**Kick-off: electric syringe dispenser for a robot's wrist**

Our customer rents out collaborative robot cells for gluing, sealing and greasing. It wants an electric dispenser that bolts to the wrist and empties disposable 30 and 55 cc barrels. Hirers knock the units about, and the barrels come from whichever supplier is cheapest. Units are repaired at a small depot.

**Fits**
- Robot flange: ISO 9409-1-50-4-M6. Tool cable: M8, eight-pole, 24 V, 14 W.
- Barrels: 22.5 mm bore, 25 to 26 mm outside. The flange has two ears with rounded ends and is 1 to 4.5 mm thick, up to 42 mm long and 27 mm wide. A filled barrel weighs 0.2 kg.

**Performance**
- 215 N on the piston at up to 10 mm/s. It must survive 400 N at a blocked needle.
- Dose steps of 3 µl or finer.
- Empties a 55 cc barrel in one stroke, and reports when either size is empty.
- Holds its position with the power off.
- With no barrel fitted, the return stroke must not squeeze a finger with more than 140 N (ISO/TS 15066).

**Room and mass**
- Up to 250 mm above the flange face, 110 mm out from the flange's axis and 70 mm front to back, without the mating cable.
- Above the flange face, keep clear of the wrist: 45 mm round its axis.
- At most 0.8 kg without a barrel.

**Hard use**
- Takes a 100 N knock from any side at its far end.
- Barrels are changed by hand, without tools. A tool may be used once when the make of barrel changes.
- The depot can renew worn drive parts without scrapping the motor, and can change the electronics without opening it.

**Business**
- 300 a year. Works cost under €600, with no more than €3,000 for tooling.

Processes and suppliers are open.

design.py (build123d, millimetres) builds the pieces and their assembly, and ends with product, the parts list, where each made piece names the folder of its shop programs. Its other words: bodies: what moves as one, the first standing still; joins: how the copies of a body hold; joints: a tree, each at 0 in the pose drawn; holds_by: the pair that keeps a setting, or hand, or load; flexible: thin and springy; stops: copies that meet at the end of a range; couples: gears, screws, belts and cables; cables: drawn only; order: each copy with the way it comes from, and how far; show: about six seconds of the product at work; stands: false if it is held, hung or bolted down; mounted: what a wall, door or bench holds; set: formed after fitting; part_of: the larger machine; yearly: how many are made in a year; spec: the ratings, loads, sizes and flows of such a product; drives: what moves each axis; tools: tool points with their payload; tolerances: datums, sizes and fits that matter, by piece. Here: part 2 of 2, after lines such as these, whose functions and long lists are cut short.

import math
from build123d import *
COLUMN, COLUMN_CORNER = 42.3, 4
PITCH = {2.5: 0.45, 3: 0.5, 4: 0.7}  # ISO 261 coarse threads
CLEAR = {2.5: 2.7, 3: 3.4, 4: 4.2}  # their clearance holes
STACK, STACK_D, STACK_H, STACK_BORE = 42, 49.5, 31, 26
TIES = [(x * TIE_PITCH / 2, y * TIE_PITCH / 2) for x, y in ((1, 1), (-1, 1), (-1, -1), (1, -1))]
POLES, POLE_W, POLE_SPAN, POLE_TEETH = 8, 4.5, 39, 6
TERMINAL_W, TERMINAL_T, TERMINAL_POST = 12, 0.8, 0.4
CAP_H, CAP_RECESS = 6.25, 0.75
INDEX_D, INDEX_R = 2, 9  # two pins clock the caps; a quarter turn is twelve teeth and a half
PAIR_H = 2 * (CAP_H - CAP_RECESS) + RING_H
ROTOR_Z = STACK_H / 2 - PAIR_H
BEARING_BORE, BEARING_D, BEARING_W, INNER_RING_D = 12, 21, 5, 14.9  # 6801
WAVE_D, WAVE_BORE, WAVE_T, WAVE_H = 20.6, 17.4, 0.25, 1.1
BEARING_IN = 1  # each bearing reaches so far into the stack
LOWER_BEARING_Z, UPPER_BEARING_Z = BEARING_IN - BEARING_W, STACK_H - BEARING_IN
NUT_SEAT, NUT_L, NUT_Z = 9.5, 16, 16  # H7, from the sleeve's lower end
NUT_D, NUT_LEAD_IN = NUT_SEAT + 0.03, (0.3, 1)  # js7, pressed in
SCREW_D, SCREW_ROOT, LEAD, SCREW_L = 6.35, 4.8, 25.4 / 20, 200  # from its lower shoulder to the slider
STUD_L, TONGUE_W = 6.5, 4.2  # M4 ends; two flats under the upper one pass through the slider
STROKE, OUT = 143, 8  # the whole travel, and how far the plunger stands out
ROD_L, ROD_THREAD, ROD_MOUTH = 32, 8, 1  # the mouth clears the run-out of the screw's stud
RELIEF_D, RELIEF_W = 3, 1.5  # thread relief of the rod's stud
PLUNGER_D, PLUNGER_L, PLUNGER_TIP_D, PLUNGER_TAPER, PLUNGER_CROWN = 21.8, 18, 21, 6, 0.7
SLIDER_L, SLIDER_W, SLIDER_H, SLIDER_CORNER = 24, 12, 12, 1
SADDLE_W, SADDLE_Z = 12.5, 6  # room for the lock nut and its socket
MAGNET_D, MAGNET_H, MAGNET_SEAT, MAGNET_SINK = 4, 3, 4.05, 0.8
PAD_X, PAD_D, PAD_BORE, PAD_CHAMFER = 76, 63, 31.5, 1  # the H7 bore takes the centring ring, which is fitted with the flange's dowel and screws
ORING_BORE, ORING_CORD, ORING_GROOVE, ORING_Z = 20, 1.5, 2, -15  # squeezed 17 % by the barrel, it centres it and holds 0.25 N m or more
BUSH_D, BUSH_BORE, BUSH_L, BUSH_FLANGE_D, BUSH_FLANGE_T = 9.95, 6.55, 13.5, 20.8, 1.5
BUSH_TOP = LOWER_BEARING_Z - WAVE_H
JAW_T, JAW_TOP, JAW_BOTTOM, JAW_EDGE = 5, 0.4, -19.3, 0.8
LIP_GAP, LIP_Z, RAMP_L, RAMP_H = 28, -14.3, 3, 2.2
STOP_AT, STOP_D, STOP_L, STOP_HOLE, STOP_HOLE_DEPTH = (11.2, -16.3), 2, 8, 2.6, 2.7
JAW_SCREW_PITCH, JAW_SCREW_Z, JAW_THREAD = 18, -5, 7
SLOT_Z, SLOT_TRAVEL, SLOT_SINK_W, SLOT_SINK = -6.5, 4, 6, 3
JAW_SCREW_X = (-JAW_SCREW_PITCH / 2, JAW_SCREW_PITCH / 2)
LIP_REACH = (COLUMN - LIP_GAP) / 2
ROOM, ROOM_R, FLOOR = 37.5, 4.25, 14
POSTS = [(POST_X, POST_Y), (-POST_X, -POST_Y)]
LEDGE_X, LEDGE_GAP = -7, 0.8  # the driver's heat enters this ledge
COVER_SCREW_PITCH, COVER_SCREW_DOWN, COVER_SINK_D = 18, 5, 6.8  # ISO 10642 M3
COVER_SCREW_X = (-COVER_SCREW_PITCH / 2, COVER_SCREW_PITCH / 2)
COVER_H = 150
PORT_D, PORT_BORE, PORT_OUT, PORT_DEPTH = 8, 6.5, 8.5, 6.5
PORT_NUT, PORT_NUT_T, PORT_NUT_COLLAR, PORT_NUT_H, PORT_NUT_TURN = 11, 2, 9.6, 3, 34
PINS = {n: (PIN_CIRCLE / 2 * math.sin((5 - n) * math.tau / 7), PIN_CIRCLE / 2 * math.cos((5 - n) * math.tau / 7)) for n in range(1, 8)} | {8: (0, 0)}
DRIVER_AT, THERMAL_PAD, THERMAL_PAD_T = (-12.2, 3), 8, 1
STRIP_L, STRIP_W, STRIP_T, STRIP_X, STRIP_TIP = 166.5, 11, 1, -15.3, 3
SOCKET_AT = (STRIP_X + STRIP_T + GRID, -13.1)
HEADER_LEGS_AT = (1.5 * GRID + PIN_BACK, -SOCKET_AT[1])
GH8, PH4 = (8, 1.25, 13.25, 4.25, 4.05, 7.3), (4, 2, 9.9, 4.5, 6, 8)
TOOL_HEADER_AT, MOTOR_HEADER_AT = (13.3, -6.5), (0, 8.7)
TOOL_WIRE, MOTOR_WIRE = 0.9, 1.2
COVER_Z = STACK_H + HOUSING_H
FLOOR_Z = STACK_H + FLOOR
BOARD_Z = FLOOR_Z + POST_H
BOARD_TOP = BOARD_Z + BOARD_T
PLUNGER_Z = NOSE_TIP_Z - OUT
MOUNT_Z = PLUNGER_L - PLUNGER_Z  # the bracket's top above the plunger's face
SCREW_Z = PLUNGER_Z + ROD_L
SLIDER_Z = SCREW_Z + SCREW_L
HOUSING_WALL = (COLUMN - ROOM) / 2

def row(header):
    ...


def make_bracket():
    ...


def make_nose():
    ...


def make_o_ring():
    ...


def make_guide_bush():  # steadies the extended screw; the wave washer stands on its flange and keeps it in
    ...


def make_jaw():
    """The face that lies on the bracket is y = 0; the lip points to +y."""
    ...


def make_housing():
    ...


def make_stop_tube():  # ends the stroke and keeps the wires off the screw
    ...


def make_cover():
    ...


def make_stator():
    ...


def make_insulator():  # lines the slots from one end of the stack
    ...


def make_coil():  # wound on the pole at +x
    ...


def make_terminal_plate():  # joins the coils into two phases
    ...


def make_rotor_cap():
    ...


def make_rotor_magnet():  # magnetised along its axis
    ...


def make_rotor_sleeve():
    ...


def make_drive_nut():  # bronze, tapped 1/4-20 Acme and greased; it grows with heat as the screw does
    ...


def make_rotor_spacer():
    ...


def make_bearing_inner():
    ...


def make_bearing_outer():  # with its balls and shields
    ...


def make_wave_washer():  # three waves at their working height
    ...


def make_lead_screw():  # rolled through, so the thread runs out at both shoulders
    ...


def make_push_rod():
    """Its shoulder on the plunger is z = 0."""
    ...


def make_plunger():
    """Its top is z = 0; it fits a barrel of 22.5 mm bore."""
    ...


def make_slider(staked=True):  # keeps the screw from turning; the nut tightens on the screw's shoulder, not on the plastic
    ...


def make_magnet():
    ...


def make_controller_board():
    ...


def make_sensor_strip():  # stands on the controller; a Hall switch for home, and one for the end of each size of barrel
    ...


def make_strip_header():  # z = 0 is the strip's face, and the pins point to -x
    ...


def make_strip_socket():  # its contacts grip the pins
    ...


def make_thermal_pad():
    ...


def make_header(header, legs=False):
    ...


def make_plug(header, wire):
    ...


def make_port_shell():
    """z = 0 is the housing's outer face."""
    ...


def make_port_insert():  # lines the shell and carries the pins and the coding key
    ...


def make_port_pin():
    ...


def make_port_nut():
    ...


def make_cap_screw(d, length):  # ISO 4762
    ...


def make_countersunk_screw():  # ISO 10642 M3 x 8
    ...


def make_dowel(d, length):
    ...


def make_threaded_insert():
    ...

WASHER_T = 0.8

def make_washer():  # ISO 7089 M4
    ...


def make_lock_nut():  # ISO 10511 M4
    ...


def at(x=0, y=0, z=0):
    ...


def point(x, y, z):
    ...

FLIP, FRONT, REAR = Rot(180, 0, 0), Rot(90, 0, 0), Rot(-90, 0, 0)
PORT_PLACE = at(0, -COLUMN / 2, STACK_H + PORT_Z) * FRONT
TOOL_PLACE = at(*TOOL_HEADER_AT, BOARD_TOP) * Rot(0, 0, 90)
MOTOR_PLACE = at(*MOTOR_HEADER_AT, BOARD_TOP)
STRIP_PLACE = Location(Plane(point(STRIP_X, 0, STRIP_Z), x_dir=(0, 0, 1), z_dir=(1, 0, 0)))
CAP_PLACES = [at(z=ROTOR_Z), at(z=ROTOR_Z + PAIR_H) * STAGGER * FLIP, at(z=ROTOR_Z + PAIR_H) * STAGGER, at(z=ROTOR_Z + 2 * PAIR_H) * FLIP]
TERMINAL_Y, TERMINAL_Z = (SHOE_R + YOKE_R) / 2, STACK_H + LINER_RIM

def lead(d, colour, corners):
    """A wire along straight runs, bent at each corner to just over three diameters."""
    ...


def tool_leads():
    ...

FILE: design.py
def motor_leads():
    top = BOARD_TOP + PH4[5] - 1
    arch = top + 6
    for x, colour in zip(row(PH4), ["black", "green", "red", "blue"]):
        yield lead(MOTOR_WIRE, colour, [(x, TERMINAL_Y, TERMINAL_Z + TERMINAL_T + TERMINAL_POST), (x, TERMINAL_Y, arch),
                                        (x, MOTOR_HEADER_AT[1], arch), (x, MOTOR_HEADER_AT[1], top)])


if __name__ == "__main__":
    jaw, coil, insulator, cap, rotor_magnet, pin = make_jaw(), make_coil(), make_insulator(), make_rotor_cap(), make_rotor_magnet(), make_port_pin()
    inner, outer, insert, cover_screw = make_bearing_inner(), make_bearing_outer(), make_threaded_insert(), make_countersunk_screw()
    tie_screw, jaw_screw, board_screw = make_cap_screw(3, 50), make_cap_screw(3, 8), make_cap_screw(2.5, 6)
    stop_pin, rotor_pin = make_dowel(STOP_D, STOP_L), make_dowel(INDEX_D, 2 * PAIR_H)
    sides = [at() * Rot(0, 0, turn) for turn in (0, 180)]
    assembly = Compound(children=[
        at() * make_bracket(),  # Bracket-1
        at() * make_nose(),  # Nose-1
        at(z=ORING_Z) * make_o_ring(),  # Barrel O-ring-1
        at(z=BUSH_TOP - BUSH_L) * make_guide_bush(),  # Guide bush-1
        *[side * Pos(0, -COLUMN / 2, 0) * jaw for side in sides],  # Jaw
        *[side * Pos(*STOP_AT, JAW_BOTTOM) * stop_pin for side in sides],  # Stop pin
        *[side * Pos(x, -COLUMN / 2 - JAW_T + SLOT_SINK, JAW_SCREW_Z) * FRONT * jaw_screw for side in sides for x in JAW_SCREW_X],  # Jaw screw
        at() * make_stator(),  # Stator-1
        *[place * insulator for place in (at() * FLIP, at(z=STACK_H))],  # Insulator
        *[at() * Rot(0, 0, k * 360 / POLES) * coil for k in range(POLES)],  # Coil
        at(0, TERMINAL_Y, TERMINAL_Z) * make_terminal_plate(),  # Terminal plate-1
        *[place * cap for place in CAP_PLACES],  # Rotor cap
        *[at(z=ROTOR_Z + k * PAIR_H + CAP_H - CAP_RECESS) * rotor_magnet for k in range(2)],  # Rotor magnet
        *[side * Pos(INDEX_R, 0, ROTOR_Z) * rotor_pin for side in sides],  # Rotor pin
        at(z=LOWER_BEARING_Z) * make_rotor_sleeve(),  # Rotor sleeve-1
        at(z=LOWER_BEARING_Z + NUT_Z) * make_drive_nut(),  # Drive nut-1
        at(z=BEARING_IN) * make_rotor_spacer(),  # Rotor spacer-1
        at(z=LOWER_BEARING_Z) * inner,  # Bearing inner ring-1
        at(z=LOWER_BEARING_Z) * outer,  # Bearing outer ring-1
        *[at(z=z) * inner for z in (UPPER_BEARING_Z, UPPER_BEARING_Z + BEARING_W)],  # Thrust bearing inner ring
        *[at(z=z) * outer for z in (UPPER_BEARING_Z, UPPER_BEARING_Z + BEARING_W)],  # Thrust bearing outer ring
        at(z=LOWER_BEARING_Z - WAVE_H) * make_wave_washer(),  # Wave washer-1
        at(z=STACK_H) * make_housing(),  # Housing-1
        *[at(x, y, FLOOR_Z) * tie_screw for x, y in TIES],  # Tie screw
        at(z=FLOOR_Z) * make_stop_tube(),  # Stop tube-1
        at(*DRIVER_AT, BOARD_Z - LEDGE_GAP) * make_thermal_pad(),  # Thermal pad-1
        at(z=BOARD_Z) * make_controller_board(),  # Controller board-1
        *[at(x, y, BOARD_TOP) * board_screw for x, y in POSTS],  # Board screw
        TOOL_PLACE * make_header(GH8),  # Tool header-1
        TOOL_PLACE * make_plug(GH8, TOOL_WIRE),  # Tool plug-1
        MOTOR_PLACE * make_header(PH4, legs=True),  # Motor header-1
        MOTOR_PLACE * make_plug(PH4, MOTOR_WIRE),  # Motor plug-1
        at(*SOCKET_AT, BOARD_TOP) * make_strip_socket(),  # Sensor header-1
        STRIP_PLACE * Pos(0, HEADER_LEGS_AT[1], STRIP_T) * make_strip_header(),  # Strip header-1
        PORT_PLACE * make_port_shell(),  # Connector shell-1
        PORT_PLACE * make_port_insert(),  # Connector insert-1
        *[PORT_PLACE * Pos(x, y) * pin for x, y in PINS.values()],  # Connector pin
        PORT_PLACE * Rot(0, 0, PORT_NUT_TURN) * make_port_nut(),  # Connector nut-1
        at(z=COVER_Z) * make_cover(),  # Cover-1
        *[at(x, ROOM / 2, COVER_Z - COVER_SCREW_DOWN) * REAR * insert for x in COVER_SCREW_X],  # Cover insert
        *[at(x, COLUMN / 2 - 0.04, COVER_Z - COVER_SCREW_DOWN) * REAR * cover_screw for x in COVER_SCREW_X],  # Cover screw
        STRIP_PLACE * make_sensor_strip(),  # Sensor strip-1
        at(z=SCREW_Z) * make_lead_screw(),  # Lead screw-1
        at(z=SLIDER_Z) * make_slider(),  # Slider-1
        at(MAGNET_SINK - SLIDER_L / 2, 0, SLIDER_Z + SLIDER_H / 2) * Rot(0, 90, 0) * make_magnet(),  # Slider magnet-1
        at(z=SLIDER_Z + SADDLE_Z) * make_washer(),  # Slider washer-1
        at(z=SLIDER_Z + SADDLE_Z + WASHER_T) * make_lock_nut(),  # Slider nut-1
        at(z=PLUNGER_Z) * make_push_rod(),  # Push rod-1
        at(z=PLUNGER_Z) * make_plunger(),  # Plunger-1
    ])


def copies(name, count):
    return [f"{name}-{k + 1}" for k in range(count)]


def thread(male, d, start, end, pitch=None):
    return {"male": male, "d": d, "pitch": pitch or PITCH[d], "from": list(start), "to": list(end)}


def put(names, way, travel):
    return {"put": [names] if isinstance(names, str) else names, "from": way, "travel": travel}


ALUMINIUM = {"material": "aluminium 6061-T6", "finish": "anodised aluminium"}
ACETAL = {"material": "acetal (POM)", "finish": "white plastic"}
BRASS = {"material": "brass C360", "finish": "brass"}
STATOR_KIT = "frameless hybrid stepper motor stator 42 x 31, two phases, 1.8 deg, 1.5 A, 2.5 ohm, 4 mH, 0.5 N m"
ROTOR_KIT = "frameless hybrid stepper motor rotor 26 x 26, double stack, 50 teeth, pinned, bonded and ground"
CONNECTOR = "circular connector M8 A, 8 pins, male, panel, rear mount with a flat, 30 V, 1.5 A"
NYLON = {"material": "PA66", "finish": "#e8e2d0 plastic"}
ABOVE, BELOW, AHEAD, BEHIND = [0, 0, 1], [0, 0, -1], [0, -1, 0], [0, 1, 0]
JAW_PLAY = (SLOT_TRAVEL + CLEAR[3] - 3) / 2
JAW_RANGE = [JAW_SCREW_Z - SLOT_Z - JAW_PLAY, JAW_SCREW_Z - SLOT_Z + JAW_PLAY]
# The greased nut is 36 % efficient: 215 N take 0.13 N m with the guides' drag, half of the 0.25 N m that the board's 1.06 A give
THRUST, STALL = 215, 400
WOUND_STATOR = ["Stator-1", *copies("Insulator", 2), *copies("Coil", POLES), "Terminal plate-1"]
ROTOR_STACK = [*copies("Rotor cap", 4), *copies("Rotor magnet", 2), *copies("Rotor pin", 2)]
THRUST_BEARING = "angular-contact bearings 71801, 12 x 21 x 5, matched pair, back to back, rated for 500 N of thrust or more"
INNER_RINGS = ["Bearing inner ring-1", *copies("Thrust bearing inner ring", 2)]

product = {
    "name": "Electric syringe dispenser for a robot wrist, 30 and 55 cc",
    "yearly": 300,
    "pieces": {
        "Bracket": {"folder": "bracket", **ALUMINIUM},
        "Nose": {"folder": "nose", **ALUMINIUM},
        "Guide bush": {"folder": "guide_bush", **ACETAL},
        "Jaw": {"folder": "jaw", **ALUMINIUM},
        "Housing": {"folder": "housing", **ALUMINIUM},
        "Cover": {"folder": "cover", "material": "PA12", "finish": "#141316 plastic"},
        "Stop tube": {"folder": "stop_tube", **ACETAL},
        "Rotor sleeve": {"folder": "rotor_sleeve", **BRASS},
        "Drive nut": {"folder": "drive_nut", "material": "phosphor bronze", "finish": "bronze",
                      "threads": [thread(False, SCREW_D, (0, 0, 0), (0, 0, NUT_L), LEAD)]},
        "Rotor spacer": {"folder": "rotor_spacer", **BRASS},
        "Slider": {"folder": "slider", **ACETAL, "set": True},
        "Push rod": {"folder": "push_rod", "material": "stainless steel 303", "finish": "stainless steel",
                     "threads": [thread(True, 4, (0, 0, -RELIEF_W), (0, 0, -STUD_L)), thread(False, 4, (0, 0, ROD_L - ROD_MOUTH), (0, 0, ROD_L - ROD_THREAD))]},
        "Plunger": {"folder": "plunger", "material": "aluminium 6061-T6", "finish": "#0b6496 anodised aluminium",
                    "threads": [thread(False, 4, (0, 0, 0), (0, 0, -ROD_THREAD))]},
        "Controller board": {"folder": "controller_board", "material": "FR4", "finish": "green"},
        "Sensor strip": {"folder": "sensor_strip", "material": "FR4", "finish": "green"},
        "Stator": {"bought": STATOR_KIT, "material": "laminated silicon steel", "finish": "#2b2824 paint", "grams": 175},
        "Insulator": {"bought": STATOR_KIT, **NYLON, "grams": 2},
        "Coil": {"bought": STATOR_KIT, "material": "enamelled copper", "finish": "copper", "grams": 4.5},
        "Terminal plate": {"bought": STATOR_KIT, "material": "FR4", "finish": "green", "grams": 0.2},
        "Rotor cap": {"bought": ROTOR_KIT, "material": "soft magnetic steel", "finish": "steel", "grams": 16},
        "Rotor magnet": {"bought": ROTOR_KIT, "material": "neodymium", "finish": "nickel", "grams": 3.6},
        "Rotor pin": {"bought": ROTOR_KIT, "material": "stainless steel 304", "finish": "stainless steel", "grams": 0.6},
        "Bearing inner ring": {"bought": "BEARING 6801"},
        "Bearing outer ring": {"bought": "BEARING 6801"},
        "Thrust bearing inner ring": {"bought": THRUST_BEARING, "material": "bearing steel", "finish": "bright steel", "grams": 2.2},
        "Thrust bearing outer ring": {"bought": THRUST_BEARING, "material": "bearing steel", "finish": "bright steel", "grams": 6.6},
        "Wave washer": {"bought": "wave spring washer for bearing 6801, 20.6 x 17.4 x 0.25, 1.65 free, 18 N at 1", "material": "spring steel",
                        "finish": "bright steel", "grams": 0.2, "flexible": True},
        "Lead screw": {"bought": "rolled lead screw 1/4-20 Acme, 219 long, M4 ends, two flats", "material": "stainless steel 303", "finish": "stainless steel", "grams": 42,
                       "threads": [thread(True, SCREW_D, (0, 0, 0), (0, 0, SCREW_L), LEAD), thread(True, 4, (0, 0, 0), (0, 0, -STUD_L)),
                                   thread(True, 4, (0, 0, SCREW_L + SADDLE_Z), (0, 0, SCREW_L + SADDLE_Z + STUD_L))]},
        "Barrel O-ring": {"bought": "ORING 20x1.5"},
        "Stop pin": {"bought": "ISO2338 2x8", "finish": "stainless steel"},
        "Slider magnet": {"bought": "MAGNET 4x3"},
        "Slider washer": {"bought": "ISO7089 M4"},
        "Slider nut": {"bought": "ISO10511 M4"},
        "Tie screw": {"bought": "ISO4762 M3x50"},
        "Jaw screw": {"bought": "ISO4762 M3x8", "finish": "stainless steel"},
        "Board screw": {"bought": "ISO4762 M2.5x6"},
        "Cover screw": {"bought": "ISO10642 M3x8", "finish": "stainless steel"},
        "Cover insert": {"bought": "INSERT M3x6"},
        "Thermal pad": {"bought": "thermal pad 8 x 8 x 1, 3 W/mK, self-adhesive", "material": "silicone", "finish": "#7f9fc0 rubber", "grams": 0.2},
        "Connector shell": {"bought": CONNECTOR, "material": "brass, nickel plated", "finish": "nickel", "grams": 3,
                            "threads": [thread(True, PORT_D, (0, 0, -HOUSING_WALL), (0, 0, PORT_OUT), 1)]},
        "Connector insert": {"bought": CONNECTOR, "material": "PA66", "finish": "black plastic", "grams": 0.4},
        "Connector pin": {"bought": CONNECTOR, "material": "brass, gold plated", "finish": "gold", "grams": 0.04},
        "Connector nut": {"bought": "panel nut M8 x 1, 11 across flats", "material": "brass, nickel plated", "finish": "nickel", "grams": 1.1,
                          "threads": [thread(False, PORT_D, (0, 0, 0), (0, 0, PORT_NUT_H), 1)]},
        "Tool header": {"bought": "JST GH socket BM08B-GHS-TBT, 8 ways, 50 V, 1 A", **NYLON, "grams": 0.3},
        "Tool plug": {"bought": "JST GH plug GHR-08V-S, 8 ways, 50 V, 1 A", **NYLON, "grams": 0.2},
        "Motor header": {"bought": "JST PH socket B4B-PH-K-S, 4 ways, 100 V, 2 A", **NYLON, "grams": 0.3},
        "Motor plug": {"bought": "JST PH plug PHR-4, 4 ways, 100 V, 2 A", **NYLON, "grams": 0.2},
        "Sensor header": {"bought": "pin header, female 2x2, 2.54 mm pitch, surface mount, 7.4 mm high, 3 A", "material": "PBT", "finish": "black plastic", "grams": 0.2},
        "Strip header": {"bought": "pin header 2x2, 2.54 mm pitch, angled, 2.3 mm tails, 3 A", "material": "PBT and brass", "finish": "black plastic", "grams": 0.3},
    },
    "bodies": {
        "frame": ["Bracket-1"],
        "rotor": ["Rotor sleeve-1", "Drive nut-1", "Rotor spacer-1", *ROTOR_STACK, *INNER_RINGS],
        "ram": ["Lead screw-1", "Slider-1", "Slider magnet-1", "Slider washer-1", "Slider nut-1", "Push rod-1", "Plunger-1"],
        "front jaw": ["Jaw-1", "Stop pin-1"],
        "rear jaw": ["Jaw-2", "Stop pin-2"],
    },
    # Thread locker goes on the tie screws, board screws, connector nut and both ends of the push rod; it isn't listed
    "joins": [
        ["Nose-1", "Bracket-1", "glue"],  # retaining compound: a press fit would pinch the bearing that has to float
        ["Stop tube-1", "Housing-1", "snap"], ["Drive nut-1", "Rotor sleeve-1", "press"], ["Slider magnet-1", "Slider-1", "stake"],
        *[[name, "Rotor sleeve-1", "press"] for name in copies("Rotor cap", 4)],  # pressed wet with retaining compound
        *[[name, "Rotor sleeve-1", "press"] for name in INNER_RINGS],
        *[[name, "Cover-1", "press"] for name in copies("Cover insert", 2)],  # knurled and set hot
        ["Connector insert-1", "Connector shell-1", "press"],  # as sold
        ["Stop pin-1", "Jaw-1", "press"], ["Stop pin-2", "Jaw-2", "press"],
        ["Thermal pad-1", "Housing-1", "glue"],
        *[[f"{name} header-1", "Controller board-1", "solder"] for name in ("Tool", "Motor", "Sensor")],
        ["Strip header-1", "Sensor strip-1", "solder"],
        *[[f"{name} plug-1", f"{name} header-1", "press"] for name in ("Tool", "Motor")],
        ["Strip header-1", "Sensor header-1", "press"],
    ],
    "joints": [
        {"name": "plunger", "type": "slide", "on": "frame", "moves": "ram", "at": point(0, 0, SLIDER_Z), "axis": BELOW, "range": [-OUT, STROKE - OUT]},
        {"name": "rotor", "type": "hinge", "on": "frame", "moves": "rotor", "at": point(0, 0, STACK_H / 2), "axis": ABOVE},
        {"name": "front jaw", "type": "slide", "on": "frame", "moves": "front jaw", "at": point(0, -COLUMN / 2, JAW_SCREW_Z), "axis": ABOVE,
         "range": JAW_RANGE, "holds_by": ["Jaw screw-1", "Jaw-1"]},
        {"name": "rear jaw", "type": "slide", "on": "frame", "moves": "rear jaw", "at": point(0, COLUMN / 2, JAW_SCREW_Z), "axis": ABOVE,
         "range": JAW_RANGE, "holds_by": ["Jaw screw-3", "Jaw-2"]},
    ],
    "stops": [
        {"joint": "plunger", "at": -OUT, "between": ["Plunger-1", "Nose-1"]},
        {"joint": "plunger", "at": STROKE - OUT, "between": ["Slider-1", "Stop tube-1"]},
        *[{"joint": "front jaw", "at": end, "between": ["Jaw-1", "Jaw screw-1"]} for end in JAW_RANGE],
        *[{"joint": "rear jaw", "at": end, "between": ["Jaw-2", "Jaw screw-3"]} for end in JAW_RANGE],
    ],
    "couples": [{"follows": "rotor", "drive": "plunger", "ratio": 360 / LEAD, "between": ["Drive nut-1", "Lead screw-1"]}],
    "drives": [{"joint": "plunger", "by": ["Stator-1", "Rotor cap-1"], "rated": THRUST, "peak": STALL, "speed": 10, "brake": False}],
    "tools": [{"on": "Plunger-1", "at": point(0, 0, PLUNGER_Z - PLUNGER_L), "payload_kg": 0.2}],
    # Rails: 24 V, 0.6 A from the robot's wrist through the M8 connector, the tool leads, a fuse, a reverse diode and an inrush limiter;
    #   3.3 V, 0.1 A from a step-down converter on the controller board.
    # Motor: two phases of 1.06 A at most from the board's DRV8825 in fast decay, by the four motor leads (AWG 24) and the PH plug.
    #   The microcontroller sets the driver's reference, on the way down to suit the rated pressure of the make of barrel.
    #   The direction line caps it for the return, at 0.40 A, which is to be tested for backing the screw off from a stall.
    #   Under a pull the thrust ring brakes the rotor, and the plunger closes on the nose with about 121 N (ISO/TS 15066: 140 N on a finger).
    # Hall switches: 3.3 V and two inputs of the microcontroller, by the strip's four pins. One input is home; the switches for an empty
    #   30 cc and 55 cc barrel share the other, and the count of steps tells them apart. An empty barrel is reported from
    #   the steps counted for its make. The 30 cc switch checks the count partway down a 55 cc barrel; a shallower piston stops short of its own switch.
    # Commands: two 24 V inputs, two short-proof outputs and RS-485, by the other six tool leads (AWG 26).
    # There is no brake, encoder or stop button: the screw locks itself, and the robot's stop cuts the 24 V.
    "cables": [*tool_leads(), *motor_leads()],
    "order": [
        {"put": ["Bracket-1"]},
        put("Nose-1", ABOVE, 25), put("Barrel O-ring-1", BELOW, 10), put("Guide bush-1", ABOVE, 25), put("Wave washer-1", ABOVE, 10),
        put(WOUND_STATOR, ABOVE, 10),
        {"group": "rotor stack", "steps": [  # as the motor's maker builds it
            {"put": ["Rotor cap-1"]}, put(copies("Rotor pin", 2), ABOVE, 10),
            *[put(f"Rotor {name}", ABOVE, 25) for name in ("magnet-1", "cap-2", "cap-3", "magnet-2", "cap-4")]]},
        {"group": "rotor", "steps": [
            {"put": ["Rotor sleeve-1"]}, put("@rotor stack", BELOW, 40), put("Drive nut-1", BELOW, 35), put("Rotor spacer-1", BELOW, 10),
            put(["Bearing inner ring-1", "Bearing outer ring-1"], BELOW, 10), *[put([f"Thrust bearing inner ring-{k}", f"Thrust bearing outer ring-{k}"], ABOVE, 15) for k in (1, 2)]]},
        put("@rotor", ABOVE, 45), put("Housing-1", ABOVE, 15), put(copies("Tie screw", 4), ABOVE, 85),
        put("Thermal pad-1", ABOVE, 35),
        {"group": "controller", "steps": [{"put": ["Controller board-1"]}, put(["Tool header-1", "Motor header-1", "Sensor header-1"], ABOVE, 10)]},
        put("@controller", ABOVE, 35), put(copies("Board screw", 2), ABOVE, 35),
        {"put": ["Connector shell-1", "Connector insert-1", *copies("Connector pin", len(PINS))], "path": [[0, 12, 0], [0, 0, 20]]},
        put("Connector nut-1", AHEAD, 12), put(["Tool plug-1", "Motor plug-1"], ABOVE, 30), put("Stop tube-1", ABOVE, 40),
        put("Lead screw-1", ABOVE, 85),  # screw and nut are packed with PTFE grease
        put("Push rod-1", BELOW, 30), put("Plunger-1", BELOW, 10),  # tightened between the spanner flats of screw and rod
        {"group": "slider", "steps": [{"put": ["Slider-1"]}, put("Slider magnet-1", [-1, 0, 0], 6)]},
        put("@slider", ABOVE, 15), put("Slider washer-1", ABOVE, 10), put("Slider nut-1", ABOVE, 10),
        {"group": "strip", "steps": [{"put": ["Sensor strip-1"]}, put("Strip header-1", [1, 0, 0], 5)]}, put("@strip", ABOVE, 30),
        {"group": "cover", "steps": [{"put": ["Cover-1"]}, put(copies("Cover insert", 2), BEHIND, 10)]},
        put("@cover", ABOVE, 175), put(copies("Cover screw", 2), BEHIND, 12),  # no wire goes to the cover; its roof keeps the strip in its socket
        {"group": "front jaw", "steps": [{"put": ["Jaw-1"]}, put("Stop pin-1", BELOW, 10)]},
        put("@front jaw", AHEAD, 12), put(["Jaw screw-1", "Jaw screw-2"], AHEAD, 15),
        {"group": "rear jaw", "steps": [{"put": ["Jaw-2"]}, put("Stop pin-2", BELOW, 10)]},
        put("@rear jaw", BEHIND, 12), put(["Jaw screw-3", "Jaw screw-4"], BEHIND, 15),
    ],
    "show": [
        {"move": {"plunger": -OUT}, "seconds": 0.5}, {"move": {"front jaw": 1.5, "rear jaw": 1.5}, "seconds": 0.4},
        {"move": {"plunger": 35}, "seconds": 1}, {"move": {"plunger": 32}, "seconds": 0.3},
        {"move": {"plunger": 70}, "seconds": 1}, {"move": {"plunger": 67}, "seconds": 0.3},
        {"move": {"plunger": STROKE - OUT}, "seconds": 1.4, "steady": True},
        {"move": {"plunger": 0}, "seconds": 1.3}, {"move": {"front jaw": 0, "rear jaw": 0}, "seconds": 0.3},
    ],
    "tolerances": {  # this press fit alone carries the motor's torque
        "Drive nut": {"features": [{"at": [NUT_D / 2, 0, NUT_L / 2], "size": "js7"}]},
        "Rotor sleeve": {"features": [{"at": [NUT_SEAT / 2, 0, NUT_Z + NUT_L / 2], "size": "H7"}]},
    },
    "stands": False, "mounted": ["Bracket-1"], "part_of": "collaborative robot arm",
    "spec": {
        "size": [COLUMN / 2 + PAD_X + PAD_D / 2, PAD_D, MOUNT_Z + COVER_Z + COVER_H],
        "grams": 720,
        "volts": 24, "watts": 14,
        "mates": [["Bracket-1", "PCD 50"]],
        "loads": [{"on": "Plunger-1", "newtons": STALL, "way": ABOVE},
                  *[{"on": "Cover-1", "newtons": 100, "way": way, "at": point(0, 0, COVER_Z + COVER_H)} for way in (AHEAD, BEHIND)],  # a knock
                  *[{"on": name, "newtons": STALL / 2, "way": BELOW, "at": point(0, side * (LIP_GAP + LIP_REACH) / 2, LIP_Z)}
                    for name, side in (("Jaw-1", -1), ("Jaw-2", 1))]],
    },
}
